**AC servo motor, 60 mm flange, 350 W, with built-in absolute encoder**

**Who needs it**
- Machine tool builders, for light feed, turret and loader axes. The axis must know its position at switch-on and run smoothly at creep speed.

**Ratings**
- 0.65 N m at stall, 2.5 N m peak, 6,000 rpm, 350 W at the shaft.
- Amplifier: 200 V class, three-phase, 3 A continuous, 12 A for 1 s. It also supplies 5 V and a 6 V backup battery.
- Shaft end: 196 N across its tip, 49 N along it.
- Bearings: 15,000 h at a mean 2,000 rpm with the full 196 N.
- Position: at least 50,000 counts a turn, error under 3 arc minutes, turns counted with the machine off.

**Fit**
- Flange 60 mm square. Pilot 50 h7, 3 mm high. Four 5.5 mm holes on a 70 mm circle, for M5 screws driven from the motor side.
- Plain shaft 9 h6, ending 25 mm in front of the mounting face.
- At most 90 mm behind that face, within the flange's square. Connectors may rise on one side, to 50 mm from the shaft's axis without plugs.
- Existing cables: a latched four-way power plug for a 13.4 × 15.6 mm socket, and a ten-way signal plug for a 16 mm barrel.
- At most 1.2 kg.

**Environment**
- Coolant and chips: IP67 with plugs mated.
- Air to 40 °C. The customer's mounting plate sheds heat at 1.1 K/W.

**Business**
- 20,000 a year, at a factory cost under €90 including the encoder.
- We make motors and motion components. Assembly has one shift and at most 30 minutes of hand work a motor. New tools must pay back within 60,000 motors.

---

**What fits in 90 mm**

The torque sets the active length. With a 32 mm stator bore and 29 mm of core, 0.65 N m needs a shear of 0.65 / (2π × 0.016² × 0.029) = 14 kPa. Neodymium magnets give that. Ferrite would help the cost, but its remanence is about 0.4 T against 1.38 T, so the core would grow to roughly 100 mm, longer than the whole motor may be. I take neodymium and save the money elsewhere.

The rest follows along the shaft from the mounting face: front bearing at 2.5 to 9.5 mm, stator at 17.45 to 46.5, rear bearing at 50.5 to 57.5, a wall to 61, then the encoder. The cover ends at 80.

The housing could be an extruded tube with two end plates, but that adds a sealed joint and another centring error around a 0.35 mm running gap. I cast the housing in A380 aluminium with its rear wall, and bore the stator seat and the rear bearing seat in one clamping. The front flange is a second A380 casting. Its turned spigot has 0.06 mm of play in the stator bore, so it can shift the rotor by only 0.03 mm. The casting leaves the corners open for the mounting screws: an M5 head of 8.5 mm clears the groove's side by 0.5 mm.

**Getting copper into the slots**

I choose twelve slots and eight poles, with one coil on each tooth and short coil ends. Top speed then means 400 Hz in the iron, so the stator sheets are 0.35 mm M270-35A, 83 of them.

A one-piece core would be wound by a needle inside the slots. The needle needs a lane of about 2 mm, where I leave 0.6 mm between coils at the narrowest. Each coil side would lose 0.7 × 4.5 + 0.5 × 1.5 = 3.9 mm² of its 16 mm². Copper loss, an estimated 38 W at rated output, would rise by about a third, or 12 W, and the plate would run 13 K hotter. The encoder can't spare that.

So I split the core. An inner star carries twelve straight teeth, finished coils slide on from outside, and a yoke ring is pushed over the teeth's dovetails. Twelve separate tooth segments would also take wound coils, but the star keeps the bore in one stamping, joined by 0.5 mm bridges that saturate.

Each coil has 165 turns of 0.25 mm wire on a PPS bobbin. Aramid paper, 0.18 mm thick, insulates the slot sides, where a moulded wall would cost copper. The twelve coils have 24 ends. Joined and sleeved by hand, at half a minute to a minute each, they would use 12 to 24 of the 30 minutes allowed. Instead the ends are wrapped on pins, and one ring-shaped circuit board goes over all of them for soldering. Epoxy drawn in under vacuum fixes the winding and carries its heat to the iron.

The stator is shrunk into the housing at 200 °C. The yoke is 54.07 to 54.15 mm across in a 54 H6 bore, at least 0.05 mm tight. At 112 °C the aluminium's growth takes nearly all of the smallest fit, so retaining compound goes in as well.

**A rotor from one die**

Sixteen magnets sit in two rows of eight. Twelve slots and eight poles cog every 15°, so I offset the rows by 7.5° to cancel the main part. The lamination's key tab stands 3.75° off a pole, and the same sheet turned over gives the second row. That saves a die. At 6,000 rpm a 2.64 g magnet pulls outward with about 0.00264 × 0.014 × 628² = 15 N, or 0.11 MPa over its bond, where hot epoxy still bears several MPa. The aramid band is there to keep a loose chip out of the gap. Brass rings at both ends take the balancing cuts.

**Shaft and bearings**

The bearing centres are 48 mm apart and the tip is 31 mm ahead of the front one. It therefore carries 196 × 79 / 48 = 323 N. A 6900 bearing, with a rating of about 2.7 kN, would last some 4,900 h at 2,000 rpm. A 6902, at about 4.35 kN, lasts 20,000 h. It locates the shaft between a collar and a circlip, with its outer ring held by a steel keeper. The 608 at the rear slides in its seat against a wave washer of 65 N, meant to keep an inward thrust of 49 N from shifting the shaft. Both have non-contact seals, to limit friction heat.

The C45 shaft sees 196 × 22 = 4,300 N mm where the 9 mm end meets its shoulder, or 60 MPa in bending. A 1.2 mm fillet eases the step.

**An encoder without bearings**

An encoder with two 5 mm bearings of its own and a 6 mm coupling would take about 16 mm more, and only 10 mm is left. A magnet and Hall sensor on the shaft's end would be short and cheap, but typically err by 10 arc minutes or more. I use a reflective glass disc on the motor's own shaft, read by one chip that includes its light source.

The disc is centred to 0.005 mm under a camera. At the track's 10.7 mm radius that leaves 1.6 arc minutes. Its aluminium hub sits on a ground 1:5 taper, which has no play to spoil the centring. A ring magnet and two low-power sensors count turns from the battery. A moulded holder sets the reading gap at 1.7 mm and shields the disc from the bearing's oil.

**Keeping coolant out and leads in**

A lip seal runs on a 15 mm track. O-rings seal the flange and the cover, and gaskets squeezed by 20% lie under both connectors. The cover is moulded in PBT, because a slide forms the signal connector's seat and screw holes without machining. The power connector is clamped by a zinc casting that also carries the catches for the plug's latches.

Three phase leads and an earth lead run through a window in the housing. Each has a service loop, so its contact can be drawn 50 mm out for crimping. Six wires join the signal connector to a keyed plug on the encoder board.

**Assembly and service**

The wound stator goes into the hot housing. The flange, bearing and keeper are joined on the bench and pressed onto the finished rotor, which then enters from the front. The shaft seal, power connector, encoder and cover follow. The seal can be replaced from the front. The encoder comes out once the cover is off, but its zero must then be stored again. The disc hub must come off before the rotor, since its 18 mm flange can't pass the wall's 17 mm opening.

**Check against the brief**

- **Size and fit:** met. 80 of the 90 mm behind the face, 60 mm square, 43.7 of the 50 mm from the axis to the socket's top. Flange, pilot, shaft and cable interfaces are as given. Pilot and shaft end need gauging on every batch.
- **Mass:** met, at no more than 1.0 kg of the 1.2 allowed.
- **Stall torque:** to be tested. With 150 turns of 0.265 mm wire a coil, 3 A would give 0.66 N m cold, but only about 0.60 hot. The 165 turns of 0.25 mm give 0.60 × 165 / 150 = 0.66 N m hot. That is only 1.5% over the need, before the lip seal's drag, so it must be measured on a hot motor.
- **Peak torque:** to be tested. With 150 turns a coil, 12 A would give 2.5 N m cold, but an estimated 2.3 hot. The extra turns should lift that to 2.3 × 1.1 = 2.5, which a hot motor has to prove, as the iron comes nearer to saturation. If either torque falls short, the core must grow into the 10 mm still free.
- **Speed and power:** to be tested, as 350 W without a break depends on the heat run. 350 W at 6,000 rpm is 0.56 N m, and the stall torque at that speed is not a continuous rating. At 6,000 rpm, 150 turns a coil would need an estimated 95 V at 3 A and 140 V at 12 A. With 165 turns the resistance grows most, 1.1 × (0.265 / 0.25)² = 1.236 times, so the windings need at most 117 V and 173 V of the 200 V.
- **Shaft loads:** strength met. With their notches, the 9 mm end sees about 90 MPa and the relief before the core 105, and C45 bears some 250 in rotating bending. The thrust isn't settled: 0.2 mm more room cuts the washer's 65 N to 49, so the length tolerances must be added up.
- **Bearing life:** not fully shown. Fatigue allows 20,000 h under the 196 N alone, against 15,000, but the grease's life near 112 °C must be worked out. A steady outward pull of 49 N as well would add to the washer's 65 N and cut the fatigue life to an estimated 13,000 h, so the buyer must say whether it occurs. At an unbroken 6,000 rpm, under the 196 N alone, it is only 6,800 h.
- **Heat:** to be tested. An estimated 65 W of loss puts the plate at 40 + 65 × 1.1 = 112 °C, and the encoder at up to 116 °C. Its parts bear 125 °C, which is a thin margin, so a hotter result calls for a longer core. Metal this hot burns a hand at a touch, so the mounting instructions must demand a fixed guard, open enough for the cooling air, wherever motor or plate can be reached. For whoever opens that guard, the housing carries a yellow hot-surface sign on the side opposite the rating label, which has the same sign in print. The winding has no sensor and relies on the amplifier's thermal model, which the buyer has yet to confirm.
- **Position:** 256 lines divided by 256 give 65,536 counts, over the 50,000 asked. Centring alone uses 1.6 of the 3 arc minutes. The total error, and the chip's gap range against its data sheet, are to be tested.
- **Turn counting:** not shown, as the board's two sensors aren't in the model yet. Their battery drain, which rises while the board is hot, must be worked out.
- **Smoothness and IP67:** to be tested. The cover's O-ring squeeze can fall from 25% to 9% at the worst tolerances. That is too little, so the moulded bore needs closer limits. The signal gasket must change from NBR to FKM to last in the heat.
- **Volume:** casting, stamping and moulding suit 20,000 a year.
- **Cost, hand work and tool payback:** not costed, which must be done before release. The single rotor die, the bearingless encoder, the ring board and the moulded cover serve them.

design.py (build123d, millimetres) builds the pieces and their assembly, and ends with product, the parts list, where each made piece names the folder of its shop programs. Its other words: bodies: what moves as one, the first standing still; joins: how the copies of a body hold; joints: a tree, each at 0 in the pose drawn; cables: drawn only; order: each copy with the way it comes from, and how far; show: about six seconds of the product at work; stands: false if it is held, hung or bolted down; mounted: what a wall, door or bench holds; in_place: wound, tied or threaded where it sits; yearly: how many are made in a year; spec: the ratings, loads, sizes and flows of such a product; drives: what moves each axis; tools: tool points with their payload; tolerances: datums, sizes and fits that matter, by piece. Part 1 of 2:

FILE: design.py
"""AC servo motor, 60 mm flange, 0.65 N m, 6000 rpm, with an optical absolute encoder.

Pieces on the motor's axis are drawn with z along the shaft, toward the rear, and y up.
A name that ends in _AT is a station along the shaft, measured from the mounting face.
"""
import math

from build123d import *


ON_BASE = (Align.CENTER, Align.CENTER, Align.MIN)
HANGING = (Align.CENTER, Align.CENTER, Align.MAX)
FROM_AXIS = (Align.MIN, Align.CENTER)
OVER = Rot(0, 180, 0)
LEAD_IN, EDGE_BREAK = 0.4, 0.3
TAP_DRILL = {2: 1.6, 2.5: 2.05, 3: 2.5}
PITCH = {2: 0.4, 2.5: 0.45, 3: 0.5}
CLEARANCE = {2: 2.4, 2.5: 2.9, 3: 3.4}

# Flange: the standard 60 frame, pilot 50 h7, four holes 5.5 on PCD 70
FRAME = 60
FLANGE_T = 6
FLANGE_CLIP_D = 80
FLANGE_EDGE = 0.8
FLANGE_DRAFT = 1.5
BOLT_PCD = 70
BOLT_D, BOLT_BREAK = 5.5, 0.15
PILOT_D = 50
PILOT_H = 3
PILOT_RELIEF = (0.8, 0.2)  # width, depth
TIE_X, TIE_Y = 26.7, 16.2  # the M3 screws of flange and cover
TIE_L = 10
POCKET_R = 3.3
POCKET_DEPTH = 3.8
CORE_DRAFT = 3.5
KIDNEY = (17.5, 23.8, 2)  # inner radius, outer radius and station of the floor
RIB_W = 7

# Seals
SEAL_OD, SEAL_W, SEAL_AT = 26, 4, -2.5
CORD, GLAND, GROOVE_W, SPIGOT_L = 1, 0.8, 1.3, 4  # flange O-ring: the gland, from the bore to the groove's floor, squeezes it 20%
COVER_CORD, COVER_GLAND, COVER_GROOVE_W, COVER_SPIGOT_L = 2, 1.5, 2.65, 5.5  # squeezed 25%, and 9% with the moulded bore wide and off centre
GROOVE_FROM = 1.5
SPIGOT_PLAY, COVER_PLAY = 0.06, 0.2  # in the turned housing and in the moulded cover
GASKET_T, GASKET_ROOM = 1.5, 1.2  # 50 Shore A, squeezed 20%

# Bearings, both 2RZ C3 (non-contact seals) with polyurea grease for 150 C: bore, outside, width, inner ring's outside
FRONT_BEARING = (15, 28, 7, 19.2)  # 6902; with 196 N on the shaft's tip, 20,000 h at a feed axis's mean 2000 rpm
REAR_BEARING = (8, 22, 7, 12.5)  # 608
FRONT_BEARING_AT, REAR_BEARING_AT = 2.5, 50.5
FRONT_JOURNAL_D, REAR_JOURNAL_D = FRONT_BEARING[0] + 0.005, REAR_BEARING[0] + 0.004  # the middle of k5
WEB_D = 24
KEEPER_AT = FRONT_BEARING_AT + FRONT_BEARING[2]
KEEPER_NIP = 0.2  # the outer ring, 6.88 to 7 wide, stands 0.08 to 0.2 proud of its seat, and the screws spring the keeper over it
SEAT_END = KEEPER_AT - KEEPER_NIP
KEEPER_OD, KEEPER_ID, KEEPER_T, KEEPER_PCD, KEEPER_PLAY = 44, 25, 1.2, 37, 0.3
KEEPER_ANGLES = (90, 210, 330)
KEEPER_TAP = (6, 8)  # depth of thread and of drill
CIRCLIP_GROOVE_D, CIRCLIP_GROOVE_W, CIRCLIP_T = 14.3, 1.1, 1  # DIN 471, 15 x 1
WAVE_OD, WAVE_ID, WAVE_T, WAVE_H = 21.6, 17.8, 0.4, 1.2  # free height 2; its 65 N outweigh the rated thrust of 49 N

# Housing
HOUSING_L = 53
SEAM_AT = FLANGE_T + HOUSING_L
BODY_DRAFT = 0.5
NECK, LEDGE = 20, 19.7  # half widths that the corner grooves leave
FLUTE_R, EDGE_R = 4.3, 1.5
ROOM_D, ROOM_DRAFT = 53.2, 1  # the cored room, at its mouth
FLOOR_AT = 56.5
BOSS_D, BOSS_AT = 26.5, 50.3
LIP_D = 17
ENCODER_AT, ENCODER_SEAT_D = 61, 45
TIE_TAP = (9, 11)  # depth of thread and of drill
PAD_Y = 29.3
WINDOW_L, WINDOW_W, WINDOW_R = 15, 14, 3  # centred under the power socket, and the same as its gasket's hole
EARTH_R, EARTH_ANGLE, EARTH_SPOT = 19.5, 330, (8, 0.2)  # the spot face, diameter and depth, stays bare
LOCK_WASHER_H, TAG_T, TAG_L, TAG_TURN = 0.6, 0.3, 10.5, 122
LABEL = (30, 20, 0.1)
HOT_SIGN_R = 14  # from the triangle's middle to its corners, before they are rounded

# Stator: 12 slots
SLOTS = 12
STATOR_D, STATOR_BORE = 54, 32
SHRINK_FIT = 0.08  # 80 K of warming takes 0.04 of it
YOKE_BAND = (-0.01, 0.07)  # on the outside diameter, which grows as the die wears; in a bore of H6 every yoke stays tight when hot
SHEET_T, SHEETS = 0.35, 83  # thin, for the 400 Hz of top speed
STACK_L = SHEET_T * SHEETS
STACK_END = 46.5
STACK_AT = STACK_END - STACK_L
TOOTH_W = 4.2
SHOE_X, YOKE_X = 16.8, 24.2  # the flats between which a bobbin sits
BRIDGE_T, BRIDGE_W = 0.5, 2.5
DOVETAIL = (3, 3.7, 1)  # neck, tip, depth
DOVETAIL_PLAY = 0.05
TOOTH_ANGLES = [360 / SLOTS * (k + 0.5) for k in range(SLOTS)]
NOTCH_D, NOTCH_ANGLE = 1.4, 45  # in the yoke's rim, for the key of the stacking and shrinking fixtures
BOBBIN_WALL, BOBBIN_GAP = 0.8, 0.15  # the gap is from the middle of the slot
BOBBIN_PLAY, BOBBIN_END_PLAY = 0.1, 0.2  # a side; the stack's length is good to half a sheet
BOBBIN_FROM, BOBBIN_TO = SHOE_X + BOBBIN_PLAY - BOBBIN_WALL, YOKE_X - BOBBIN_PLAY
SADDLE_H, CHEEK_H, BOBBIN_OVERHANG = 1.2, 3.4, 4.4  # saddle, inner cheek and outer cheek, beyond the stack's end
GATE_STUB = 0.1  # at the outer cheek's front tip
NOSE = (2.9, 1, 0.8)  # width at the stack and at its tip, height; leads the yoke onto the dovetail
TERMINAL_X, TERMINAL_W, TERMINAL_FROM, WIRE_SLOT = 14.7, 7.2, 0.7, 1  # the block for the pins, and the slot for the start of the wire
PIN_D, PIN_L, PIN_DEPTH, PIN_R, PIN_ANGLE = 0.8, 4.5, 2, 16, 7.5
PIN_HOLE, PIN_RIBS = 0.7, (0.66, 0.2)  # the hole in the bobbin; the core and the width of the four ribs that are swaged on the pin's foot
LINER_T, LINER_PAST = 0.18, 0.8
COIL_FROM, COIL_TO = BOBBIN_FROM + BOBBIN_WALL + LINER_T, BOBBIN_TO - BOBBIN_WALL - LINER_T
COIL_INSIDE = TOOTH_W / 2 + BOBBIN_PLAY + LINER_T
COIL_GAP, COIL_BUILD, COIL_WIRE = 0.3, 3.1, 0.3  # from the middle of the slot, deepest layer, wire over its enamel
COIL_KNEE = (COIL_INSIDE + COIL_BUILD + COIL_GAP) / math.tan(math.pi / SLOTS)  # from here out the slot is deeper than the coil
RING_AT = STACK_END + BOBBIN_OVERHANG
RING_OD, RING_ID, RING_T, RING_HOLE = 48, 29, 1.2, 1.1
RING_FLAT = 21  # lets the leads pass clear of the window's edge
PHASE_PAD_R, PHASE_ANGLES, PHASE_HOLE = 20, (150, 120, 60), 1  # each over a slot, where its solder joint hangs clear between two coils
POTTING_D, POTTING_ID, POTTING_COVER, POTTING_LEAD = 50.4, 28.4, 0.4, 0.8
BEAD_D, BEAD_H = 35, 0.8  # resin over the ring's solder joints

# Rotor: 8 poles in two rows
POLES, SKEW = 8, 7.5
CORE_SHEET_T, CORE_SHEETS = 0.5, 58
CORE_L = CORE_SHEET_T * CORE_SHEETS
CORE_AT = STACK_END - CORE_L
CORE_D, CORE_BORE, BOND_PLAY = 25, 12, 0.06
SPACER_RIB = 0.5
MAGNET_T, MAGNET_EDGE, MAGNET_ARC = 3, 1.2, 42
BAND_T = 0.15  # leaves a running gap of 0.35
BALANCE_D, BALANCE_T = 27, 2.5
KEY_W, KEY_FLOOR, KEY_PLAY = 3, 4.8, 0.1

# Shaft: output end 9 h6
SHAFT_D, SHAFT_OUT = 9, 25
SHAFT_FILLET, SHAFT_CHAMFER = 1.2, 0.5
CENTRE_HOLE = (2.5, 4.2, 5)  # drill, mouth of the 60 degree cone, depth
COLLAR_D = 18
CORE_SEAT_D, CORE_SEAT_AT = CORE_BORE - BOND_PLAY, CORE_AT - BALANCE_T
JOURNAL_END = REAR_BEARING_AT + REAR_BEARING[2] + 1
STUB_D, STUB_TAPER, SHAFT_END = 7.6, 1 / 5, 64.5  # the ground taper centres the disc's hub without play
STUB_TAP = (8, 10)  # depth of thread and of drill
STUB_CENTRE = 3.8  # mouth of the 60 degree cone for the grinder's centre
KEYWAY_AT = CORE_AT - 0.5  # centre of the keyway's closed end
SHAFT_RELIEF = (1.1, 0.2)  # width and depth of the wheel's run-out at a ground shoulder
SHAFT_GROOVES = [  # floor diameter, from, width, outside diameter
    (CIRCLIP_GROOVE_D, FRONT_BEARING_AT - CIRCLIP_GROOVE_W, CIRCLIP_GROOVE_W, FRONT_JOURNAL_D),
    (FRONT_BEARING[0] - 2 * SHAFT_RELIEF[1], KEEPER_AT - SHAFT_RELIEF[0], SHAFT_RELIEF[0], FRONT_JOURNAL_D),
    (CORE_BORE - 2 * SHAFT_RELIEF[1], CORE_SEAT_AT, SHAFT_RELIEF[0], CORE_SEAT_D),
    (REAR_BEARING[0] - 2 * SHAFT_RELIEF[1], REAR_BEARING_AT, SHAFT_RELIEF[0], REAR_JOURNAL_D),
]

# Encoder
HUB_D, HUB_AT, HUB_FLOOR_AT = 10, 59.5, SHAFT_END + 0.5
HUB_FLANGE_D, HUB_FLANGE_T, HUB_END = 18, 1.5, 68.5
HUB_SCREW_AT, HUB_SINK_D = 66.5, 6
DISC_D, DISC_T, DISC_AT, TRACK_R = 26, 1, 66, 10.7
DISC_PLAY = 0.2  # room to centre the tracks, to 0.005, before the cement sets
SENSOR_H, READ_GAP = 0.9, 1.7  # the reflective sensor reads at 1.25 to 2.25, and up to 0.4 off its track
TURN_MAGNET, TURN_SENSOR_R = (14, 10.1, 1.5), 9.5
HOLDER_T, HOLDER_PLAY = 1.5, 0.2
HOLDER_FLAT = 21.8  # keeps the gate's stub inside the pilot's circle
BAFFLE_GAP, BAFFLE_CLEAR, BAFFLE_WALL = 0.3, 0.5, 1.3  # the holder's labyrinth: round the hub, under its flange and the disc, wall
POST_D, POST_PCD, POST_ANGLES = 5.4, 39, (30, 150, 270)
PEG_D, PEG_L, PEG_Y = 2, 2, 19
BOARD_PEG_ANGLES, BOARD_PEG_HOLE = (0, 180), 2.1
BOARD_AT = DISC_AT + DISC_T + READ_GAP + SENSOR_H
BOARD_D, BOARD_ID, BOARD_T, BOARD_FLAT, BOARD_HOLE = 47, 7, 1.6, 16, 2.7
HEADER_Y, HEADER_WAYS, HEADER_PITCH = -9, 6, 1
PLUG_Y, PLUG_L, PLUG_AT = HEADER_Y - 1.3, 5, BOARD_AT + BOARD_T + 1.5

# Encoder cover
COVER_L = 21
COVER_LUG = 5
COVER_BORE, COVER_END_T = 52, 2.4
COVER_TOP = PAD_Y
COVER_EDGE = 0.5
RECESS_X, RECESS_Y, RECESS_R = 23.4, 12.3, 3.6
COVER_WALL = 1.7  # beside the cored corners
TOP_CORES = [(9.9, 3.3, 16, 3), (12, 5.2, 6.4, 4.6)]  # from across, width, length, depth

# Power connector, drawn on its pad with z up and x along the shaft
POWER_AT = 44.8
BASE = (24, 37, 4.4)
BASE_R, BASE_DRAFT = 3.2, 2
BASE_SCREWS = [(x, y) for x in (-4.5, 6.7) for y in (-13.7, 13.7)]
BASE_SINK_D, BASE_SINK = 6.2, 1.3
BASE_TAP = (3.7, 4.5)  # depth of thread and of drill
SOCKET_TURN = -45
HOOK_FROM, HOOK_T, HOOK_W, HOOK_H, HOOK_SHIFT = 10.5, 2.9, 3.8, 7, 0.7
BARB = (1.5, 2.4, 3.3)  # reach, width, height
SOCKET = (13.4, 15.6, 14.4)
SOCKET_R, SOCKET_MOUTH, SOCKET_FLOOR = 2.8, (10.2, 11.9), (3.5, 5.5)
SOCKET_BLEND = (1.1, 0.35, 1.2)  # at the foot of its long and short sides, height
SOCKET_GROOVE = (9.5, 1.9, 1)  # height, width, depth
DIVIDER = (0.9, 0.4, 12.8)  # thick web, thin web, height
PLINTH, PLINTH_TAB, PLINTH_H = (16.4, 17, 4.5), (11.6, 10), 5.9
FOOT = (21, 22, 1)
CONTACT_GRID, CONTACT_FOOT = (5.2, 6), 2

# Signal connector, drawn on the cover's top in the same way
SIGNAL_AT = 70
PLATE, PLATE_R = (20, 40, 2), 3
PLATE_SCREWS = [(x, y) for x in (-6.7, 6.7) for y in (-16.2, 16.2)]
PLATE_HOLE, PLATE_PILOT = 2.9, (2.1, 6.6)  # the pilot's diameter and depth
BARREL = (16, 13, 7)  # outside, bore, height
SIGNAL_HOLE, SIGNAL_TAIL, SIGNAL_CUP = 9, 3, 2
SIGNAL_GASKET_D, SIGNAL_RECESS_D = 15, 17.6  # the gasket fills 76% of the room round the receptacle's tail
SIGNAL_PINS = [(2.2 * row, 2.2 * (k - (n - 1) / 2)) for row, n in ((-1, 3), (0, 4), (1, 3)) for k in range(n)]
CAP_D, CAP_H, CAP_EDGE, CAP_STEP = 19.6, 9, 1, 0.25
CAP_TAB = (11.3, 2.5, 1.9, 6)  # to the eye, radius round it, thickness, height
CAP_EYE, CAP_TURN = 1.9, 165
CAP_GRIP = 0.4  # its bore is so much under the barrel


def slope(length, angle):
    return length * math.tan(math.radians(angle))


def polar(radius, angle):
    return radius * math.cos(math.radians(angle)), radius * math.sin(math.radians(angle))


def four(x, y):
    return [(x, y), (-x, y), (-x, -y), (x, -y)]


def half_section(*points):
    """A closed outline of (radius, z) points, to be revolved about z."""
    with BuildSketch(Plane.XZ) as section:
        with BuildLine():
            Polyline(*points, close=True)
        make_face()
    return section.sketch


def spigot_outline(bore, play, start, length, gland, width):
    """The outside of a spigot with its O-ring groove, from its root to its end."""
    r, floor, groove = (bore - play) / 2, bore / 2 - gland, start + GROOVE_FROM
    return [(r, start), (r, groove), (floor, groove), (floor, groove + width),
            (r, groove + width), (r, start + length - LEAD_IN), (r - LEAD_IN, start + length)]


def stub_radius(station):
    return (STUB_D - STUB_TAPER * (station - JOURNAL_END)) / 2


def tapped_hole(size, depths):
    """A blind tapped hole that runs down from z = 0, with the drill's point."""
    thread, drill = depths
    r, core = size / 2, TAP_DRILL[size] / 2
    with BuildPart() as hole:
        revolve(half_section((0, 0), (r, 0), (r, -thread), (core, -thread), (core, -drill), (0, -drill - slope(core, 31))), Axis.Z)
    return hole.part


def body_outline(inset, recessed=False):
    """The section of housing and cover, narrowed by the draft; recessed for the cover's screw heads."""
    side = FRAME - 2 * inset
    with BuildSketch() as outline:
        Rectangle(side, 2 * (LEDGE - inset))
        Rectangle(2 * (NECK - inset), side)
        corners = outline.vertices().sort_by_distance((0, 0, 0))
        fillet(corners[:4], FLUTE_R + inset)
        fillet(outline.vertices().sort_by_distance((0, 0, 0))[-8:], EDGE_R - inset)
        if recessed:
            with Locations(*four(RECESS_X + FRAME / 4, RECESS_Y + FRAME / 4)):
                RectangleRounded(FRAME / 2, FRAME / 2, RECESS_R, mode=Mode.SUBTRACT)
            crests = [v for v in outline.vertices() if abs(abs(v.X) - RECESS_X) < 1e-4 and abs(v.Y) > TIE_Y + 1]
            ledges = [v for v in outline.vertices() if abs(abs(v.X) - side / 2) < 1e-4]
            fillet(crests + ledges, EDGE_R - inset)
    return outline.sketch


def drafted(outline, length, angle):
    """The outline, raised along z with its walls leaning in."""
    with BuildPart() as prism:
        extrude(outline, amount=length)
        draft(prism.faces().sort_by(Axis.Z)[1:-1], Plane.XY, angle)
    return prism.part


# ---------------------------------------------------------------- frame


def flange_plate(stock=0):
    """The flange's cast outside: a drafted plate with four screw pockets and a chamfered front edge."""
    with BuildPart() as plate:
        with BuildSketch(Plane.XY.offset(-stock)):
            Rectangle(FRAME, FRAME)
            Circle(FLANGE_CLIP_D / 2, mode=Mode.INTERSECT)
        extrude(amount=FLANGE_T + 2 * stock)
        draft(plate.faces().sort_by(Axis.Z)[1:-1], Plane.XY.offset(FLANGE_T), -FLANGE_DRAFT)
        for x, y in four(TIE_X + POCKET_R, TIE_Y):
            with BuildSketch(Plane.XY.offset(POCKET_DEPTH)):
                with Locations((x, y)):
                    SlotCenterToCenter(2 * POCKET_R, 2 * POCKET_R)
            extrude(amount=-POCKET_DEPTH - stock, taper=-CORE_DRAFT, mode=Mode.SUBTRACT)
        chamfer(plate.faces().sort_by(Axis.Z)[0].edges(), FLANGE_EDGE + stock)
    return plate.part


def flange_kidneys(stock=0):
    """Three cored pockets between the bearing boss and the spigot"""
    inner, outer, floor = KIDNEY
    with BuildPart() as pockets:
        with BuildSketch(Plane.XY.offset(floor)) as floors:
            Circle(outer)
            Circle(inner, mode=Mode.SUBTRACT)
            with PolarLocations(0, len(KEEPER_ANGLES), KEEPER_ANGLES[0]):
                Rectangle(outer + 1, RIB_W, align=FROM_AXIS, mode=Mode.SUBTRACT)
            fillet(floors.vertices(), 2)
        extrude(amount=FLANGE_T + SPIGOT_L + stock - floor, taper=-CORE_DRAFT)
        fillet(pockets.edges().group_by(Axis.Z)[0], 1)
    return pockets.part


def make_flange():
    pilot, seal, seat, web = PILOT_D / 2, SEAL_OD / 2, FRONT_BEARING[1] / 2, WEB_D / 2
    relief_w, relief = PILOT_RELIEF
    recess, end = (KEEPER_OD + KEEPER_PLAY) / 2, FLANGE_T + SPIGOT_L
    with BuildPart() as flange:
        add(flange_plate())
        # pilot in front, spigot behind
        revolve(half_section((0, -PILOT_H), (pilot - LEAD_IN, -PILOT_H), (pilot, LEAD_IN - PILOT_H), (pilot, -relief_w),
                             (pilot - relief, -relief_w), (pilot - relief, 0), (0, 0)), Axis.Z)
        revolve(half_section((0, FLANGE_T), *spigot_outline(STATOR_D, SPIGOT_PLAY, FLANGE_T, SPIGOT_L, GLAND, GROOVE_W), (0, end)), Axis.Z)
        # seal bore, web, bearing seat and the recess that centres the keeper
        revolve(half_section((0, -PILOT_H), (seal + EDGE_BREAK, -PILOT_H), (seal, EDGE_BREAK - PILOT_H), (seal, SEAL_AT + SEAL_W), (web, SEAL_AT + SEAL_W),
                             (web, FRONT_BEARING_AT), (seat, FRONT_BEARING_AT), (seat, SEAT_END - LEAD_IN), (seat + LEAD_IN, SEAT_END),
                             (recess, SEAT_END), (recess, end - EDGE_BREAK), (recess + EDGE_BREAK, end), (0, end)), Axis.Z, mode=Mode.SUBTRACT)
        add(flange_kidneys(), mode=Mode.SUBTRACT)
        with PolarLocations(BOLT_PCD / 2, 4, 45):
            Cylinder(BOLT_D / 2, FLANGE_T, align=ON_BASE, mode=Mode.SUBTRACT)
            Cone(BOLT_D / 2 + BOLT_BREAK, BOLT_D / 2, BOLT_BREAK, align=ON_BASE, mode=Mode.SUBTRACT)
        with Locations(*four(TIE_X, TIE_Y)):
            Cylinder(CLEARANCE[3] / 2, FLANGE_T, align=ON_BASE, mode=Mode.SUBTRACT)
        with Locations(*[(*polar(KEEPER_PCD / 2, a), SEAT_END) for a in KEEPER_ANGLES]):
            add(tapped_hole(2.5, KEEPER_TAP), mode=Mode.SUBTRACT)
    return flange.part


def housing_room():
    """The cored room for the stator, with the rear bearing's boss on its floor"""
    floor, boss = FLOOR_AT - FLANGE_T, BOSS_AT - FLANGE_T
    with BuildPart() as room:
        revolve(half_section((0, 0), (ROOM_D / 2, 0), (ROOM_D / 2 - slope(floor, ROOM_DRAFT), floor),
                             (BOSS_D / 2 + slope(floor - boss, CORE_DRAFT), floor), (BOSS_D / 2, boss), (0, boss)), Axis.Z)
        fillet(room.edges().group_by(Axis.Z)[-1], 1)
    return room.part


def make_housing():
    bore, seat, lip, recess = STATOR_D / 2, REAR_BEARING[1] / 2, LIP_D / 2, ENCODER_SEAT_D / 2
    shoulder, boss, encoder = STACK_END - FLANGE_T, BOSS_AT - FLANGE_T, ENCODER_AT - FLANGE_T
    seat_end, end = REAR_BEARING_AT + REAR_BEARING[2] + WAVE_H - FLANGE_T, HOUSING_L + COVER_SPIGOT_L
    pad = Plane((0, PAD_Y, POWER_AT - FLANGE_T), x_dir=(0, 0, 1), z_dir=(0, 1, 0))
    with BuildPart() as housing:
        add(drafted(body_outline(0), HOUSING_L, BODY_DRAFT))
        # spigot for the cover, with the encoder's seat inside it
        revolve(half_section((0, HOUSING_L), *spigot_outline(COVER_BORE, COVER_PLAY, HOUSING_L, COVER_SPIGOT_L, COVER_GLAND, COVER_GROOVE_W),
                             (recess + LEAD_IN, end), (recess, end - LEAD_IN), (recess, encoder), (0, encoder)), Axis.Z)
        add(housing_room(), mode=Mode.SUBTRACT)
        # stator bore and rear bearing seat
        revolve(half_section((0, 0), (bore + LEAD_IN, 0), (bore, 2 * LEAD_IN), (bore, shoulder), (0, shoulder)), Axis.Z, mode=Mode.SUBTRACT)
        revolve(half_section((0, boss), (seat + LEAD_IN, boss), (seat, boss + LEAD_IN), (seat, seat_end), (lip, seat_end), (lip, encoder),
                             (0, encoder)), Axis.Z, mode=Mode.SUBTRACT)
        # flat pad under the power connector, and the window for its leads
        with BuildSketch(pad):
            with Locations((-BASE[0] / 2, 0)):
                Rectangle(HOUSING_L, FRAME, align=FROM_AXIS)
        extrude(amount=1, mode=Mode.SUBTRACT)
        with BuildSketch(pad):
            RectangleRounded(WINDOW_L, WINDOW_W, WINDOW_R)
        extrude(amount=-6, mode=Mode.SUBTRACT)
        with Locations(*[pad.location * Pos(x, y) for x, y in BASE_SCREWS]):
            add(tapped_hole(2, BASE_TAP), mode=Mode.SUBTRACT)
        # tie screws at both ends
        with Locations(*[Pos(x, y, 0) * Rot(180, 0, 0) for x, y in four(TIE_X, TIE_Y)], *[Pos(x, y, HOUSING_L) for x, y in four(TIE_X, TIE_Y)]):
            add(tapped_hole(3, TIE_TAP), mode=Mode.SUBTRACT)
        # rear wall: the holder's screws and peg, and the earth screw with its spot face
        wall = ENCODER_AT - FLOOR_AT
        with Locations(*[(*polar(POST_PCD / 2, a), encoder) for a in POST_ANGLES]):
            Cylinder(2.5 / 2, wall, align=HANGING, mode=Mode.SUBTRACT)
        with Locations((*polar(EARTH_R, EARTH_ANGLE), FLOOR_AT - FLANGE_T)):
            Cylinder(3 / 2, wall, align=ON_BASE, mode=Mode.SUBTRACT)
            Cylinder(EARTH_SPOT[0] / 2, EARTH_SPOT[1], align=ON_BASE, mode=Mode.SUBTRACT)
        with Locations((0, PEG_Y, encoder)):
            Cylinder((PEG_D + HOLDER_PLAY) / 2, PEG_L + 0.5, align=HANGING, mode=Mode.SUBTRACT)
    return housing.part


def cover_room():
    """What the mould's core leaves open in the cover"""
    depth, bore, lead, sealing = COVER_L - COVER_END_T, COVER_BORE / 2, 0.3 * COVER_CORD, GROOVE_FROM + COVER_GROOVE_W
    inset = slope(HOUSING_L + COVER_L, BODY_DRAFT) + COVER_WALL
    with BuildPart() as room:
        revolve(half_section((0, 0), (bore + lead, 0), (bore, 2 * lead), (bore, sealing), (bore - slope(depth - sealing, 1), depth), (0, depth)), Axis.Z)
        fillet(room.edges().group_by(Axis.Z)[-1], 1)
        # the two lower corners are cored from the rim, outside the seal
        with BuildSketch(mode=Mode.PRIVATE) as corners:
            with Locations((0, inset - FRAME / 2)):
                Rectangle(2 * (NECK - inset), FRAME / 6, align=(Align.CENTER, Align.MIN))
            Circle(COVER_BORE / 2 + COVER_WALL, mode=Mode.SUBTRACT)
            fillet(corners.vertices(), 1.4)
        for corner in corners.faces():
            add(drafted(corner, depth, BODY_DRAFT))
    return room.part


def cover_top_plane():
    return Plane((0, COVER_TOP, SIGNAL_AT - SEAM_AT), x_dir=(0, 0, 1), z_dir=(0, 1, 0))


def cover_top_holes():
    """What the mould's slide leaves open under the signal receptacle"""
    top = cover_top_plane()
    with BuildPart() as holes:
        with Locations(top):
            Cone(SIGNAL_HOLE / 2 - slope(5, 1), SIGNAL_HOLE / 2, 5, align=HANGING)
            Cylinder(SIGNAL_RECESS_D / 2, GASKET_ROOM, align=HANGING)
            with Locations(*PLATE_SCREWS):
                Cone(PLATE_PILOT[0] / 2 - 0.06, PLATE_PILOT[0] / 2, PLATE_PILOT[1], align=HANGING)
        for across, width, length, depth in TOP_CORES:
            with BuildSketch(top):
                with GridLocations(0, 2 * across + width, 1, 2):
                    RectangleRounded(length, width, 1)
            extrude(amount=-depth, taper=1)
    return holes.part


def cover_outside():
    inset = slope(HOUSING_L, BODY_DRAFT)
    with BuildPart() as outside:
        add(drafted(body_outline(inset, recessed=True), COVER_L, BODY_DRAFT))
        add(drafted(body_outline(inset), COVER_LUG, BODY_DRAFT))
        # the seat of the signal receptacle is square to its screws
        split(bisect_by=cover_top_plane(), keep=Keep.BOTTOM)
        fillet(outside.faces().sort_by(Axis.Z)[-1].edges(), COVER_EDGE)
    return outside.part


def make_encoder_cover():
    with BuildPart() as cover:
        add(cover_outside())
        add(cover_room(), mode=Mode.SUBTRACT)
        add(cover_top_holes(), mode=Mode.SUBTRACT)
        with Locations(*four(TIE_X, TIE_Y)):
            Cone(CLEARANCE[3] / 2, CLEARANCE[3] / 2 - 0.05, COVER_LUG, align=ON_BASE, mode=Mode.SUBTRACT)
    return cover.part


def make_bearing_keeper():
    with BuildPart() as keeper:
        with BuildSketch():
            Circle(KEEPER_OD / 2)
            Circle(KEEPER_ID / 2, mode=Mode.SUBTRACT)
            with Locations(*[polar(KEEPER_PCD / 2, a) for a in KEEPER_ANGLES]):
                Circle(CLEARANCE[2.5] / 2, mode=Mode.SUBTRACT)
        extrude(amount=KEEPER_T)
    return keeper.part


def make_rating_label():
    with BuildPart() as label:
        with BuildSketch():
            RectangleRounded(LABEL[0], LABEL[1], 1.5)
        extrude(amount=LABEL[2])
    return label.part


def make_hot_surface_sign():
    with BuildPart() as sign:
        with BuildSketch() as outline:
            Polygon(*[polar(HOT_SIGN_R, a) for a in (90, 210, 330)], align=None)
            fillet(outline.vertices(), 1.5)
        extrude(amount=LABEL[2])
    return sign.part


# ---------------------------------------------------------------- stator


def dovetail_points(play):
    neck, tip, depth = DOVETAIL
    return [(YOKE_X, -neck / 2 - play), (YOKE_X + depth + play, -tip / 2 - play), (YOKE_X + depth + play, tip / 2 + play), (YOKE_X, neck / 2 + play)]


def star_outline():
    """Twelve teeth with dovetails, joined at the bore by thin bridges that saturate."""
    root = YOKE_X - DOVETAIL_PLAY
    with BuildSketch() as star:
        RegularPolygon(SHOE_X, SLOTS, major_radius=False)
        with PolarLocations(STATOR_BORE / 2 + BRIDGE_T, SLOTS):
            Rectangle(2, BRIDGE_W, align=FROM_AXIS, mode=Mode.SUBTRACT)
        with PolarLocations(0, SLOTS, TOOTH_ANGLES[0]):
            Rectangle(root, TOOTH_W, align=FROM_AXIS)
            Polygon((root, -DOVETAIL[0] / 2), *dovetail_points(0)[1:3], (root, DOVETAIL[0] / 2), align=None)
        Circle(STATOR_BORE / 2, mode=Mode.SUBTRACT)
    return star.sketch


def make_stator_star():
    with BuildPart() as star:
        extrude(star_outline(), amount=SHEET_T)
    return star.part


def make_stator_yoke():
    with BuildPart() as yoke:
        with BuildSketch():
            Circle((STATOR_D + SHRINK_FIT) / 2)
            RegularPolygon(YOKE_X, SLOTS, major_radius=False, mode=Mode.SUBTRACT)
            with PolarLocations(0, SLOTS, TOOTH_ANGLES[0]):
                Polygon(*dovetail_points(DOVETAIL_PLAY), align=None, mode=Mode.SUBTRACT)
            with Locations(polar(STATOR_D / 2, NOTCH_ANGLE)):
                Circle(NOTCH_D / 2, mode=Mode.SUBTRACT)
        extrude(amount=SHEET_T)
    return yoke.part


def slot_half(x, gap):
    """Half the width that a tooth's share of the slots has at the distance x from the axis, less a gap."""
    return slope(x, 180 / SLOTS) - gap


def coil_half(x):
    return slot_half(min(x, COIL_KNEE), COIL_GAP)


def turn_outline(half):
    """A turn of that half width round the tooth."""
    radius = half - COIL_INSIDE + SADDLE_H - LINER_PAST
    with BuildSketch() as outline:
        RectangleRounded(2 * half, STACK_L + 2 * (LINER_PAST + radius), radius)
    return outline.sketch


def coil_block(inner, outer):
    """The outermost turns: even from the knee outward, and narrowing with the slot toward the bore."""
    widest = turn_outline(coil_half(COIL_KNEE))
    with BuildPart() as block:
        extrude(Plane.YZ.offset(COIL_KNEE) * widest, amount=outer - COIL_KNEE)
        add(Plane.YZ.offset(COIL_KNEE) * OVER * drafted(widest, COIL_KNEE - inner, 180 / SLOTS))
    return block.part


def coil_side():
    """The section of the coil in one slot."""
    with BuildSketch() as side:
        Polygon((COIL_FROM, COIL_INSIDE), (COIL_TO, COIL_INSIDE), *[(x, coil_half(x)) for x in (COIL_TO, COIL_KNEE, COIL_FROM)], align=None)
    return side.sketch


def lined_side():
    with BuildSketch() as side:
        add(coil_side())
        offset(amount=LINER_T, kind=Kind.INTERSECTION)
    return side.sketch


def pin_points():
    """The pins of the wire's start and finish."""
    return [polar(PIN_R, side * PIN_ANGLE) for side in (-1, 1)]


def bobbin_window():
    with BuildPart() as window:
        with BuildSketch(Plane.YZ.offset(BOBBIN_TO)):
            Rectangle(TOOTH_W + 2 * BOBBIN_PLAY, STACK_L + 2 * BOBBIN_END_PLAY)
        extrude(amount=BOBBIN_FROM - BOBBIN_TO, taper=-0.5)
    return window.part


def bobbin_cheeks():
    """The long outer cheek with its nose, the two short inner ones, and the terminal block at the rear."""
    end, outer = STACK_L / 2, BOBBIN_TO - BOBBIN_WALL
    with BuildPart() as cheeks:
        with BuildSketch(Plane.YZ.offset(outer)):
            RectangleRounded(2 * slot_half(outer, BOBBIN_GAP), STACK_L + 2 * BOBBIN_OVERHANG, 2.5)
        extrude(amount=BOBBIN_WALL)
        with BuildSketch(Plane.YZ.offset(BOBBIN_FROM)):
            RectangleRounded(2 * slot_half(BOBBIN_FROM, BOBBIN_GAP), STACK_L + 2 * CHEEK_H, 0.5)
            Rectangle(2 * TERMINAL_W, STACK_L + 2 * BOBBIN_END_PLAY, mode=Mode.SUBTRACT)
        extrude(amount=BOBBIN_WALL)
        with Locations((TERMINAL_X, 0, end + TERMINAL_FROM)):
            Box(BOBBIN_FROM - TERMINAL_X, TERMINAL_W, CHEEK_H - TERMINAL_FROM, align=(Align.MIN, Align.CENTER, Align.MIN))
        for z, width, height in ((BOBBIN_END_PLAY, NOSE[0], NOSE[2]), (CHEEK_H, NOSE[1], NOSE[2] / 4)):
            with BuildSketch(Plane.XY.offset(-end - z)):
                with Locations((BOBBIN_TO, 0)):
                    Rectangle(height, width, align=FROM_AXIS)
        loft()
    return cheeks.part


def make_bobbin():  # open at both sides, where the paper liners leave the slot's room to the copper
    end = STACK_L / 2
    with BuildPart() as bobbin:
        add(bobbin_cheeks())
        # the two saddles that carry the end turns
        with BuildSketch(Plane.YZ.offset(BOBBIN_FROM)):
            RectangleRounded(TOOTH_W + 2 * BOBBIN_PLAY, STACK_L + 2 * SADDLE_H, 0.4)
        extrude(amount=BOBBIN_TO - BOBBIN_FROM)
        add(bobbin_window(), mode=Mode.SUBTRACT)
        with Locations((TERMINAL_X, 0, end + SADDLE_H)):
            Box(COIL_FROM - TERMINAL_X, WIRE_SLOT, CHEEK_H, align=(Align.MIN, Align.CENTER, Align.MIN), mode=Mode.SUBTRACT)
        with Locations(*[(x, y, end + CHEEK_H) for x, y in pin_points()]):
            Cylinder(PIN_HOLE / 2, PIN_DEPTH, align=HANGING, mode=Mode.SUBTRACT)
    return bobbin.part


def make_terminal_pin():  # only the ribs of its foot cut into the bobbin, so that the block does not split
    core, rib = PIN_RIBS
    with BuildPart() as pin:
        Cylinder(PIN_D / 2, PIN_L, align=ON_BASE)
        chamfer(pin.edges().filter_by(GeomType.CIRCLE), PIN_D / 8)
        with BuildSketch():
            Circle(PIN_D)
            Circle(core / 2, mode=Mode.SUBTRACT)
            with PolarLocations(0, 4):
                Rectangle(PIN_D, rib, align=FROM_AXIS, mode=Mode.SUBTRACT)
        extrude(amount=PIN_DEPTH, mode=Mode.SUBTRACT)
    return pin.part


def make_slot_liner():
    """Aramid paper, folded round one side of a coil: it parts the wire from the iron and from the next phase."""
    # its two flaps lap in the slot's outer corner, but are drawn as one wall
    with BuildPart() as liner:
        extrude(lined_side() - coil_side(), amount=STACK_L / 2 + LINER_PAST, both=True)
    return liner.part


def make_coil():
    """165 turns of 0.25 mm wire, grade 2, in layers: they fill 71% of their 16 mm2. Both ends are wrapped on the bobbin's pins."""
    # the turns are drawn as one block
    (x, start), (_, finish) = pin_points()
    r, floor, top = COIL_WIRE / 2, STACK_L / 2 + SADDLE_H + COIL_WIRE, STACK_L / 2 + CHEEK_H + COIL_WIRE
    inside, wrap = COIL_FROM + 2 * COIL_WIRE, PIN_D / 2 + r
    ends = [[(inside, 0, floor), (x, 0, floor), (x, 0, top), (x, start + wrap, top)],
            [(inside, finish, top - 1), (inside, finish, top), (x + wrap, finish, top)]]
    with BuildPart() as coil:
        add(coil_block(COIL_FROM, COIL_TO))
        extrude(Plane.YZ.offset(COIL_FROM) * turn_outline(COIL_INSIDE), amount=COIL_TO - COIL_FROM, mode=Mode.SUBTRACT)
        for points in ends:
            with BuildLine() as path:
                FilletPolyline(*points, radius=COIL_WIRE)
            with BuildSketch(Plane(points[0], z_dir=path.wire() % 0)):
                Circle(r)
            sweep()
        with Locations(*[(px, py, top - 1.5 * r) for px, py in pin_points()]):
            Cylinder(PIN_D / 2 + COIL_WIRE, 2 * COIL_WIRE, align=ON_BASE)
            Cylinder(PIN_D / 2, 2 * COIL_WIRE, align=ON_BASE, mode=Mode.SUBTRACT)
    return coil.part


def make_connection_ring():
    with BuildPart() as ring:
        with BuildSketch():
            Circle(RING_OD / 2)
            Circle(RING_ID / 2, mode=Mode.SUBTRACT)
            with Locations((0, RING_FLAT)):
                Rectangle(RING_OD, RING_OD, align=(Align.CENTER, Align.MIN), mode=Mode.SUBTRACT)
            with PolarLocations(PIN_R, 2 * SLOTS, PIN_ANGLE):
                Circle(RING_HOLE / 2, mode=Mode.SUBTRACT)
            with Locations(*[polar(PHASE_PAD_R, a) for a in PHASE_ANGLES]):
                Circle(PHASE_HOLE / 2, mode=Mode.SUBTRACT)
        extrude(amount=RING_T)
    return ring.part


def wound_tooth():
    """The room that a bobbin, its coil, liners and pins keep free of resin."""
    end, inner, outer = STACK_L / 2, COIL_FROM - LINER_T, COIL_TO + LINER_T
    with BuildPart() as room:
        extrude(lined_side(), amount=end + LINER_PAST, both=True)
        mirror(about=Plane.XZ)
        add(coil_block(inner, outer))
        add(bobbin_cheeks())
        with Locations((outer, 0, end + BOBBIN_OVERHANG)):
            Box(BOBBIN_WALL, 2 * slot_half(outer, BOBBIN_GAP), STACK_L + 2 * BOBBIN_OVERHANG + GATE_STUB, align=(Align.MIN, Align.CENTER, Align.MAX))
        with Locations((TERMINAL_X, 0, end + CHEEK_H - 1)):
            Box(COIL_FROM + 1 - TERMINAL_X, TERMINAL_W - 1, BOBBIN_OVERHANG - CHEEK_H + 1, align=(Align.MIN, Align.CENTER, Align.MIN))
        with Locations(*[(x, y, end + CHEEK_H - PIN_DEPTH) for x, y in pin_points()]):
            Cylinder(PIN_D / 2, PIN_L, align=ON_BASE)
    return room.part


def make_potting():  # epoxy, drawn in under vacuum round the coil ends, through the slots and over the ring's joints
    # the resin also fills the turns, the dovetails, the wire wraps and each bobbin's play, where none is drawn
    end, r, bore, sleeve = STACK_L / 2, POTTING_D / 2, STATOR_BORE / 2, POTTING_ID / 2
    front, ring, step = end + BOBBIN_OVERHANG + POTTING_COVER, end + BOBBIN_OVERHANG, end + TERMINAL_FROM
    with BuildPart() as potting:
        revolve(half_section((bore, -end), (bore, -front), (r, -front), (r, -end)), Axis.Z)
        revolve(half_section((bore, end), (r, end), (r, ring - POTTING_LEAD), (r - POTTING_LEAD, ring), (RING_ID / 2, ring), (RING_ID / 2, ring + RING_T),
                             (BEAD_D / 2, ring + RING_T), (BEAD_D / 2, ring + RING_T + BEAD_H), (sleeve, ring + RING_T + BEAD_H), (sleeve, step),
                             (bore, step)), Axis.Z)
        with BuildSketch():
            RegularPolygon(YOKE_X, SLOTS, major_radius=False)
            Circle(bore + BRIDGE_T / 2, mode=Mode.SUBTRACT)
            add(star_outline(), mode=Mode.SUBTRACT)
            with PolarLocations(SHOE_X, SLOTS, TOOTH_ANGLES[0]):
                Rectangle(YOKE_X - SHOE_X, TERMINAL_W, align=FROM_AXIS, mode=Mode.SUBTRACT)
        extrude(amount=end, both=True)
        room = wound_tooth()
        with PolarLocations(0, SLOTS, TOOTH_ANGLES[0]):
            add(room, mode=Mode.SUBTRACT)
    return potting.part


# ---------------------------------------------------------------- rotor


def shaft_outline():
    """The shaft's outside as (radius, station), from the output end to the encoder's taper."""
    out, track, front, collar, seat, rear = (d / 2 for d in (SHAFT_D, FRONT_BEARING[0], FRONT_JOURNAL_D, COLLAR_D, CORE_SEAT_D, REAR_JOURNAL_D))
    tip = stub_radius(SHAFT_END - EDGE_BREAK)
    return [(out - SHAFT_CHAMFER, -SHAFT_OUT), (out, SHAFT_CHAMFER - SHAFT_OUT), (out, -PILOT_H),
            (track - LEAD_IN, -PILOT_H), (track, SHAFT_CHAMFER - PILOT_H), (track, FRONT_BEARING_AT - CIRCLIP_GROOVE_W),
            (front, FRONT_BEARING_AT), (front, KEEPER_AT),
            (collar - EDGE_BREAK, KEEPER_AT), (collar, KEEPER_AT + EDGE_BREAK), (collar, CORE_SEAT_AT - EDGE_BREAK), (collar - EDGE_BREAK, CORE_SEAT_AT),
            (seat, CORE_SEAT_AT), (seat, REAR_BEARING_AT - 1), (seat - LEAD_IN, REAR_BEARING_AT),
            (rear, REAR_BEARING_AT), (rear, JOURNAL_END - 0.8),
            (STUB_D / 2, JOURNAL_END), (tip, SHAFT_END - EDGE_BREAK), (tip - EDGE_BREAK, SHAFT_END)]


def make_shaft():
    drill, mouth, depth = CENTRE_HOLE
    with BuildPart() as shaft:
        revolve(half_section((0, -SHAFT_OUT), *shaft_outline(), (0, SHAFT_END)), Axis.Z)
        root = [e for e in shaft.edges().filter_by(GeomType.CIRCLE) if abs(e.radius - SHAFT_D / 2) < 1e-6 and abs(e.arc_center.Z + PILOT_H) < 1e-6]
        fillet(root, SHAFT_FILLET)
        for floor, start, width, outside in SHAFT_GROOVES:
            revolve(half_section((floor / 2, start), (outside / 2, start), (outside / 2, start + width), (floor / 2, start + width)),
                    Axis.Z, mode=Mode.SUBTRACT)
        revolve(half_section((0, -SHAFT_OUT), (mouth / 2, -SHAFT_OUT), (drill / 2, slope((mouth - drill) / 2, 60) - SHAFT_OUT),
                             (drill / 2, depth - SHAFT_OUT), (0, depth + slope(drill / 2, 31) - SHAFT_OUT)), Axis.Z, mode=Mode.SUBTRACT)
        with Locations((0, 0, SHAFT_END)):
            add(tapped_hole(3, STUB_TAP), mode=Mode.SUBTRACT)
            Cone(1, STUB_CENTRE / 2, slope(STUB_CENTRE / 2 - 1, 60), align=HANGING, mode=Mode.SUBTRACT)
        # keyway for the laminations, open to the rear
        with BuildSketch(Plane((0, KEY_FLOOR, KEYWAY_AT), x_dir=(0, 0, 1), z_dir=(0, 1, 0))):
            with Locations(((SHAFT_END - KEYWAY_AT) / 2, 0)):
                SlotCenterToCenter(SHAFT_END - KEYWAY_AT, KEY_W)
        extrude(amount=CORE_SEAT_D, mode=Mode.SUBTRACT)
    return shaft.part


def make_rotor_lamination():  # turned over, it gives the second row's offset
    with BuildPart() as lamination:
        with BuildSketch():
            Circle(CORE_D / 2)
            with PolarLocations(0, POLES, 180 / POLES + SKEW / 2):
                Rectangle(CORE_D / 2 + SPACER_RIB, SPACER_RIB, align=FROM_AXIS)
            Circle(CORE_BORE / 2, mode=Mode.SUBTRACT)
            with Locations((0, KEY_FLOOR + 0.1)):
                Rectangle(KEY_W - KEY_PLAY, 2, align=(Align.CENTER, Align.MIN))
        extrude(amount=CORE_SHEET_T)
    return lamination.part


def make_magnet():  # thickest in the middle, for a sine-shaped field
    r, half = CORE_D / 2, MAGNET_ARC / 2
    with BuildPart() as magnet:
        with BuildSketch():
            with BuildLine():
                ThreePointArc(polar(r, -half), (r, 0), polar(r, half))
                Line(polar(r, half), polar(r + MAGNET_EDGE, half))
                ThreePointArc(polar(r + MAGNET_EDGE, half), (r + MAGNET_T, 0), polar(r + MAGNET_EDGE, -half))
                Line(polar(r + MAGNET_EDGE, -half), polar(r, -half))
            make_face()
        extrude(amount=CORE_L / 2)
    return magnet.part


def make_magnet_band():
    with BuildPart() as band:
        Cylinder(CORE_D / 2 + MAGNET_T + BAND_T, CORE_L, align=ON_BASE)
        Cylinder(CORE_D / 2 + MAGNET_T, CORE_L, align=ON_BASE, mode=Mode.SUBTRACT)
    return band.part


def make_balance_ring():
    with BuildPart() as ring:
        Cylinder(BALANCE_D / 2, BALANCE_T, align=ON_BASE)
        Cylinder(CORE_BORE / 2, BALANCE_T, align=ON_BASE, mode=Mode.SUBTRACT)
        chamfer(ring.edges().filter_by(GeomType.CIRCLE), EDGE_BREAK)
    return ring.part


# ---------------------------------------------------------------- bearings and seals


def ball_radius(bore, outside):
    return 0.145 * (outside - bore) + 0.1


def inner_ring(bore, outside, width, shoulder):
    with BuildPart() as ring:
        Cylinder(shoulder / 2, width, align=ON_BASE)
        Cylinder(bore / 2, width, align=ON_BASE, mode=Mode.SUBTRACT)
        chamfer(ring.edges().filter_by(GeomType.CIRCLE).sort_by(SortBy.RADIUS)[:2], 0.3)
        with Locations((0, 0, width / 2)):
            Torus((bore + outside) / 4, ball_radius(bore, outside), mode=Mode.SUBTRACT)
    return ring.part

def outer_ring(bore, outside, width, shoulder):
    r, land, lip = outside / 2, outside / 2 - 0.13 * (outside - bore), shoulder / 2 + 0.1
    with BuildPart() as ring:
        revolve(half_section((lip, 0.3), (land, 0.3), (land, 0), (r - 0.3, 0), (r, 0.3), (r, width - 0.3), (r - 0.3, width),
                             (land, width), (land, width - 0.3), (lip, width - 0.3)), Axis.Z)
        with Locations((0, 0, width / 2)):
            Torus((bore + outside) / 4, ball_radius(bore, outside) - 0.02)  # the row of balls
    return ring.part


def make_front_bearing_inner():
    return inner_ring(*FRONT_BEARING)


def make_front_bearing_outer():
    return outer_ring(*FRONT_BEARING)


def make_rear_bearing_inner():
    return inner_ring(*REAR_BEARING)


def make_rear_bearing_outer():
    return outer_ring(*REAR_BEARING)


def make_circlip():  # DIN 471, 15 x 1, as it sits in its groove
    inner, back, lug, lug_w, gap, hole = CIRCLIP_GROOVE_D / 2, 2.2, 3.6, 3.4, 3.3, 1.7
    across = gap / 2 + lug_w / 2
    with BuildPart() as ring:
        with BuildSketch() as flat:
            with Locations((0, 0.2 * back)):
                Circle(inner + 0.8 * back)
            with Locations((-across, -0.6 * inner), (across, -0.6 * inner)):
                Rectangle(lug_w, inner + lug, align=(Align.CENTER, Align.MAX))
            Circle(inner + lug, mode=Mode.INTERSECT)
            Circle(inner, mode=Mode.SUBTRACT)
            Rectangle(gap, inner + 2 * lug, align=(Align.CENTER, Align.MAX), mode=Mode.SUBTRACT)
            fillet(flat.vertices(), 0.15 * back)
            down = math.sqrt((inner + lug - hole) ** 2 - across**2)
            with Locations((-across, -down), (across, -down)):
                Circle(hole / 2, mode=Mode.SUBTRACT)
        extrude(amount=CIRCLIP_T)
    return ring.part


def wave_edge(radius):
    rise = (WAVE_H - WAVE_T) / 2
    return Edge.make_spline([(*polar(radius, a), rise + rise * math.cos(math.radians(3 * a))) for a in range(0, 360, 10)], periodic=True)


def make_wave_washer():  # three waves, at its working height
    with BuildPart() as washer:
        extrude(Face.make_surface_from_curves(wave_edge(WAVE_ID / 2), wave_edge(WAVE_OD / 2)), amount=WAVE_T, dir=(0, 0, 1))
    return washer.part


def make_shaft_seal():
    r, out = FRONT_BEARING[0] / 2, SEAL_OD / 2
    with BuildPart() as seal:
        revolve(half_section((out - 0.3, 0), (out, 0.3), (out, SEAL_W - 0.4), (out - 0.4, SEAL_W), (out - 1.2, SEAL_W), (out - 1.2, 1.5),
                             (r + 1.8, 1.5), (r + 1.8, 3.3), (r + 0.7, 3.5), (r, 2.7), (r + 0.8, 1.2), (r, 0.5), (r, 0.2), (r + 0.5, 0.1),
                             (r + 1.2, 0.6), (r + 1.7, 0.6), (r + 2, 0)), Axis.Z)
        # the moulded rings on its air side
        for start, end in ((r + 2.6, r + 3), (r + 3.8, r + 4.5)):
            revolve(half_section((start, 0), (end, 0), (end - 0.1, 0.25), (start + 0.1, 0.25)), Axis.Z, mode=Mode.SUBTRACT)
    return seal.part


def o_ring(outside, cord):
    with BuildPart() as ring:
        Torus((outside - cord) / 2, cord / 2)
    return ring.part


def make_flange_o_ring():
    return o_ring(STATOR_D, CORD)


def make_cover_o_ring():
    return o_ring(COVER_BORE, COVER_CORD)


# ---------------------------------------------------------------- encoder


def hub_outline():
    """The hub's outside as (radius, z), from its mouth to its rear end."""
    r, flange, seat, end = HUB_D / 2, HUB_FLANGE_D / 2, DISC_AT - HUB_AT, HUB_END - HUB_AT
    return [(r - EDGE_BREAK, 0), (r, EDGE_BREAK), (r, seat - HUB_FLANGE_T), (flange, seat - HUB_FLANGE_T), (flange, seat), (r, seat),
            (r, end - EDGE_BREAK), (r - EDGE_BREAK, end)]


def hub_bore():
    """The hub's taper as (radius, z), from its mouth to its floor."""
    mouth = stub_radius(HUB_AT + EDGE_BREAK)
    return [(mouth + EDGE_BREAK, 0), (mouth, EDGE_BREAK), (stub_radius(HUB_FLOOR_AT), HUB_FLOOR_AT - HUB_AT)]


def make_disc_hub():
    floor, head, end = HUB_FLOOR_AT - HUB_AT, HUB_SCREW_AT - HUB_AT, HUB_END - HUB_AT
    with BuildPart() as hub:
        revolve(half_section(*hub_outline(), (HUB_SINK_D / 2, end), (HUB_SINK_D / 2, head), (CLEARANCE[3] / 2, head), (CLEARANCE[3] / 2, floor),
                             *reversed(hub_bore())), Axis.Z)
    return hub.part


def make_code_disc():  # its tracks face the board, away from the bearing
    with BuildPart() as disc:
        Cylinder(DISC_D / 2, DISC_T, align=ON_BASE)
        Cylinder((HUB_D + DISC_PLAY) / 2, DISC_T, align=ON_BASE, mode=Mode.SUBTRACT)
    return disc.part


def make_turn_magnet():  # two poles, for the turn counter
    outside, bore, height = TURN_MAGNET
    with BuildPart() as magnet:
        Cylinder(outside / 2, height, align=ON_BASE)
        Cylinder(bore / 2, height, align=ON_BASE, mode=Mode.SUBTRACT)
    return magnet.part


def make_encoder_holder():
    height, bore = BOARD_AT - ENCODER_AT, HUB_D / 2 + BAFFLE_GAP
    under_disc = DISC_AT - BAFFLE_CLEAR - ENCODER_AT
    with BuildPart() as holder:
        Cylinder((ENCODER_SEAT_D - HOLDER_PLAY) / 2, HOLDER_T, align=ON_BASE)
        split(bisect_by=Plane.YZ.offset(HOLDER_FLAT), keep=Keep.BOTTOM)
        # labyrinth against the bearing's oil and dust: a collar close round the hub, and a rim that catches what its flange throws off
        for r, top in ((bore, under_disc - HUB_FLANGE_T), (HUB_FLANGE_D / 2 + BAFFLE_CLEAR, under_disc)):
            lean = slope(top, 1)
            revolve(half_section((r, 0), (r + BAFFLE_WALL, 0), (r + BAFFLE_WALL - lean, top), (r + lean, top)), Axis.Z)
        Cone(bore, bore + slope(HOLDER_T, 1), HOLDER_T, align=ON_BASE, mode=Mode.SUBTRACT)
        with Locations(*[polar(POST_PCD / 2, a) for a in POST_ANGLES]):
            Cone(POST_D / 2 + slope(height, 1), POST_D / 2, height, align=ON_BASE)
            Cone(CLEARANCE[2.5] / 2, CLEARANCE[2.5] / 2 - slope(height, 0.5), height, align=ON_BASE, mode=Mode.SUBTRACT)
        # two pegs put the board's sensor over the track, and a third clocks the holder in the housing
        with Locations(*[polar(POST_PCD / 2, a) for a in BOARD_PEG_ANGLES]):
            Cone(PEG_D / 2 + slope(height, 3), PEG_D / 2, height, align=ON_BASE)
            Cylinder(PEG_D / 2, height + PEG_L, align=ON_BASE)
        chamfer(holder.edges().group_by(Axis.Z)[-1], LEAD_IN)
        with Locations((0, PEG_Y, 0)):
            Cone(PEG_D / 2 - 0.1, PEG_D / 2, PEG_L, align=HANGING)
    return holder.part


def make_encoder_board():
    with BuildPart() as board:
        with BuildSketch():
            Circle(BOARD_D / 2)
            Circle(BOARD_ID / 2, mode=Mode.SUBTRACT)  # for the key to the hub's screw
            with Locations((0, BOARD_FLAT)):
                Rectangle(BOARD_D, BOARD_D, align=(Align.CENTER, Align.MIN), mode=Mode.SUBTRACT)
            with Locations(*[polar(POST_PCD / 2, a) for a in POST_ANGLES]):
                Circle(BOARD_HOLE / 2, mode=Mode.SUBTRACT)
            with Locations(*[polar(POST_PCD / 2, a) for a in BOARD_PEG_ANGLES]):
                Circle(BOARD_PEG_HOLE / 2, mode=Mode.SUBTRACT)
        extrude(amount=BOARD_T)
    return board.part


def make_board_header():  # Samtec Micro Mate, 6 ways, side entry, its mouth toward +y
    with BuildPart() as header:
        with Locations((0, -0.5, 0)):
            Box(8.4, 4.2, 3, align=ON_BASE)
        with Locations((0, 0.7, 0.5)):
            Box(7, 4, 2, align=ON_BASE, mode=Mode.SUBTRACT)
        with Locations((0, -2.8, 0)):
            with GridLocations(HEADER_PITCH, 0, HEADER_WAYS, 1):
                Box(0.25, 1, 0.2, align=ON_BASE)
    return header.part


def make_harness_plug():  # Samtec Micro Mate, 6 ways, from its nose
    with BuildPart() as plug:
        Box(7.04, 3, 2, align=(Align.CENTER, Align.MIN, Align.CENTER))
        with Locations((0, 3, 0.1)):
            Box(8, PLUG_L - 3, 2.8, align=(Align.CENTER, Align.MIN, Align.CENTER))
    return plug.part


# ---------------------------------------------------------------- power connector


def plinth_outline(play):
    with BuildSketch() as outline:
        RectangleRounded(PLINTH[0] + 2 * play, PLINTH[1] + 2 * play, PLINTH[2] + play, rotation=SOCKET_TURN)
        with Locations((0, -PLINTH_TAB[1] / 2)):
            RectangleRounded(PLINTH_TAB[0] + 2 * play, PLINTH_TAB[1] + 2 * play, 1.5 + play)
        fillet([v for v in outline.vertices() if PLINTH_TAB[0] / 2 - 1e-4 < abs(v.X) < PLINTH_TAB[0] / 2 + 0.5 and -7 < v.Y < -4], 2 - play)
    return outline.sketch


def hook_places():
    return [Rot(0, 0, SOCKET_TURN) * Pos(0, HOOK_SHIFT) * Rot(0, 0, turn) * Pos(HOOK_FROM, 0, BASE[2]) for turn in (0, 180)]


def latch_hook():
    """A post whose barb points to -x; the plug's latch rides down the slope and catches under it."""
    reach, width, height = BARB
    with BuildPart() as hook:
        Box(HOOK_T, HOOK_W, HOOK_H, align=(Align.MIN, Align.CENTER, Align.MIN))
        draft(hook.faces().sort_by(Axis.Z)[1:-1], Plane.XY, 1.5)
        fillet(hook.edges().group_by(Axis.Z)[-1].sort_by(Axis.X)[-1], 1.7)
        with BuildSketch(Plane.XZ) as barb:
            Polygon((0.3, HOOK_H), (-0.1, HOOK_H), (-reach, HOOK_H - height + 1.2), (-reach, HOOK_H - height), (0.3, HOOK_H - height), align=None)
            catch, nose = barb.vertices().group_by(Axis.X)[0].sort_by(Axis.Y)
            fillet(nose, 2)
            fillet(catch, 0.4)
        extrude(amount=width / 2, both=True)
    return hook.part


def make_power_base():
    hook = latch_hook()
    with BuildPart() as base:
        with BuildSketch():
            RectangleRounded(BASE[0], BASE[1], BASE_R)
        extrude(amount=BASE[2], taper=BASE_DRAFT)
        fillet(base.edges().group_by(Axis.Z)[-1], 0.3)
        # the recess that clamps the socket's foot on the gasket
        with BuildSketch():
            RectangleRounded(FOOT[0] + 0.5, FOOT[1] + 0.5, 3.2)
        extrude(amount=GASKET_ROOM + FOOT[2], taper=CORE_DRAFT, mode=Mode.SUBTRACT)
        extrude(plinth_outline(0.15), amount=BASE[2], mode=Mode.SUBTRACT)
        with Locations(*hook_places()):
            # the die reaches under each barb through a window
            Box(3, BARB[1] + 1, BASE[2], align=(Align.MAX, Align.CENTER, Align.MAX), mode=Mode.SUBTRACT)
            add(hook)
        with Locations(*[(x, y, BASE[2]) for x, y in BASE_SCREWS]):
            Cone(BASE_SINK_D / 2 - 0.1, BASE_SINK_D / 2, BASE_SINK, align=HANGING, mode=Mode.SUBTRACT)
            Cone(CLEARANCE[2] / 2, CLEARANCE[2] / 2 + 0.2, BASE[2], align=HANGING, mode=Mode.SUBTRACT)
    return base.part


def contact_points():
    """The four cavities: earth in front, then the phases U, V and W."""
    u, v = (pitch / 2 for pitch in CONTACT_GRID)
    return [tuple((Rot(0, 0, SOCKET_TURN) * Pos(x, y)).position)[:2] for x, y in ((-u, -v), (u, -v), (u, v), (-u, v))]
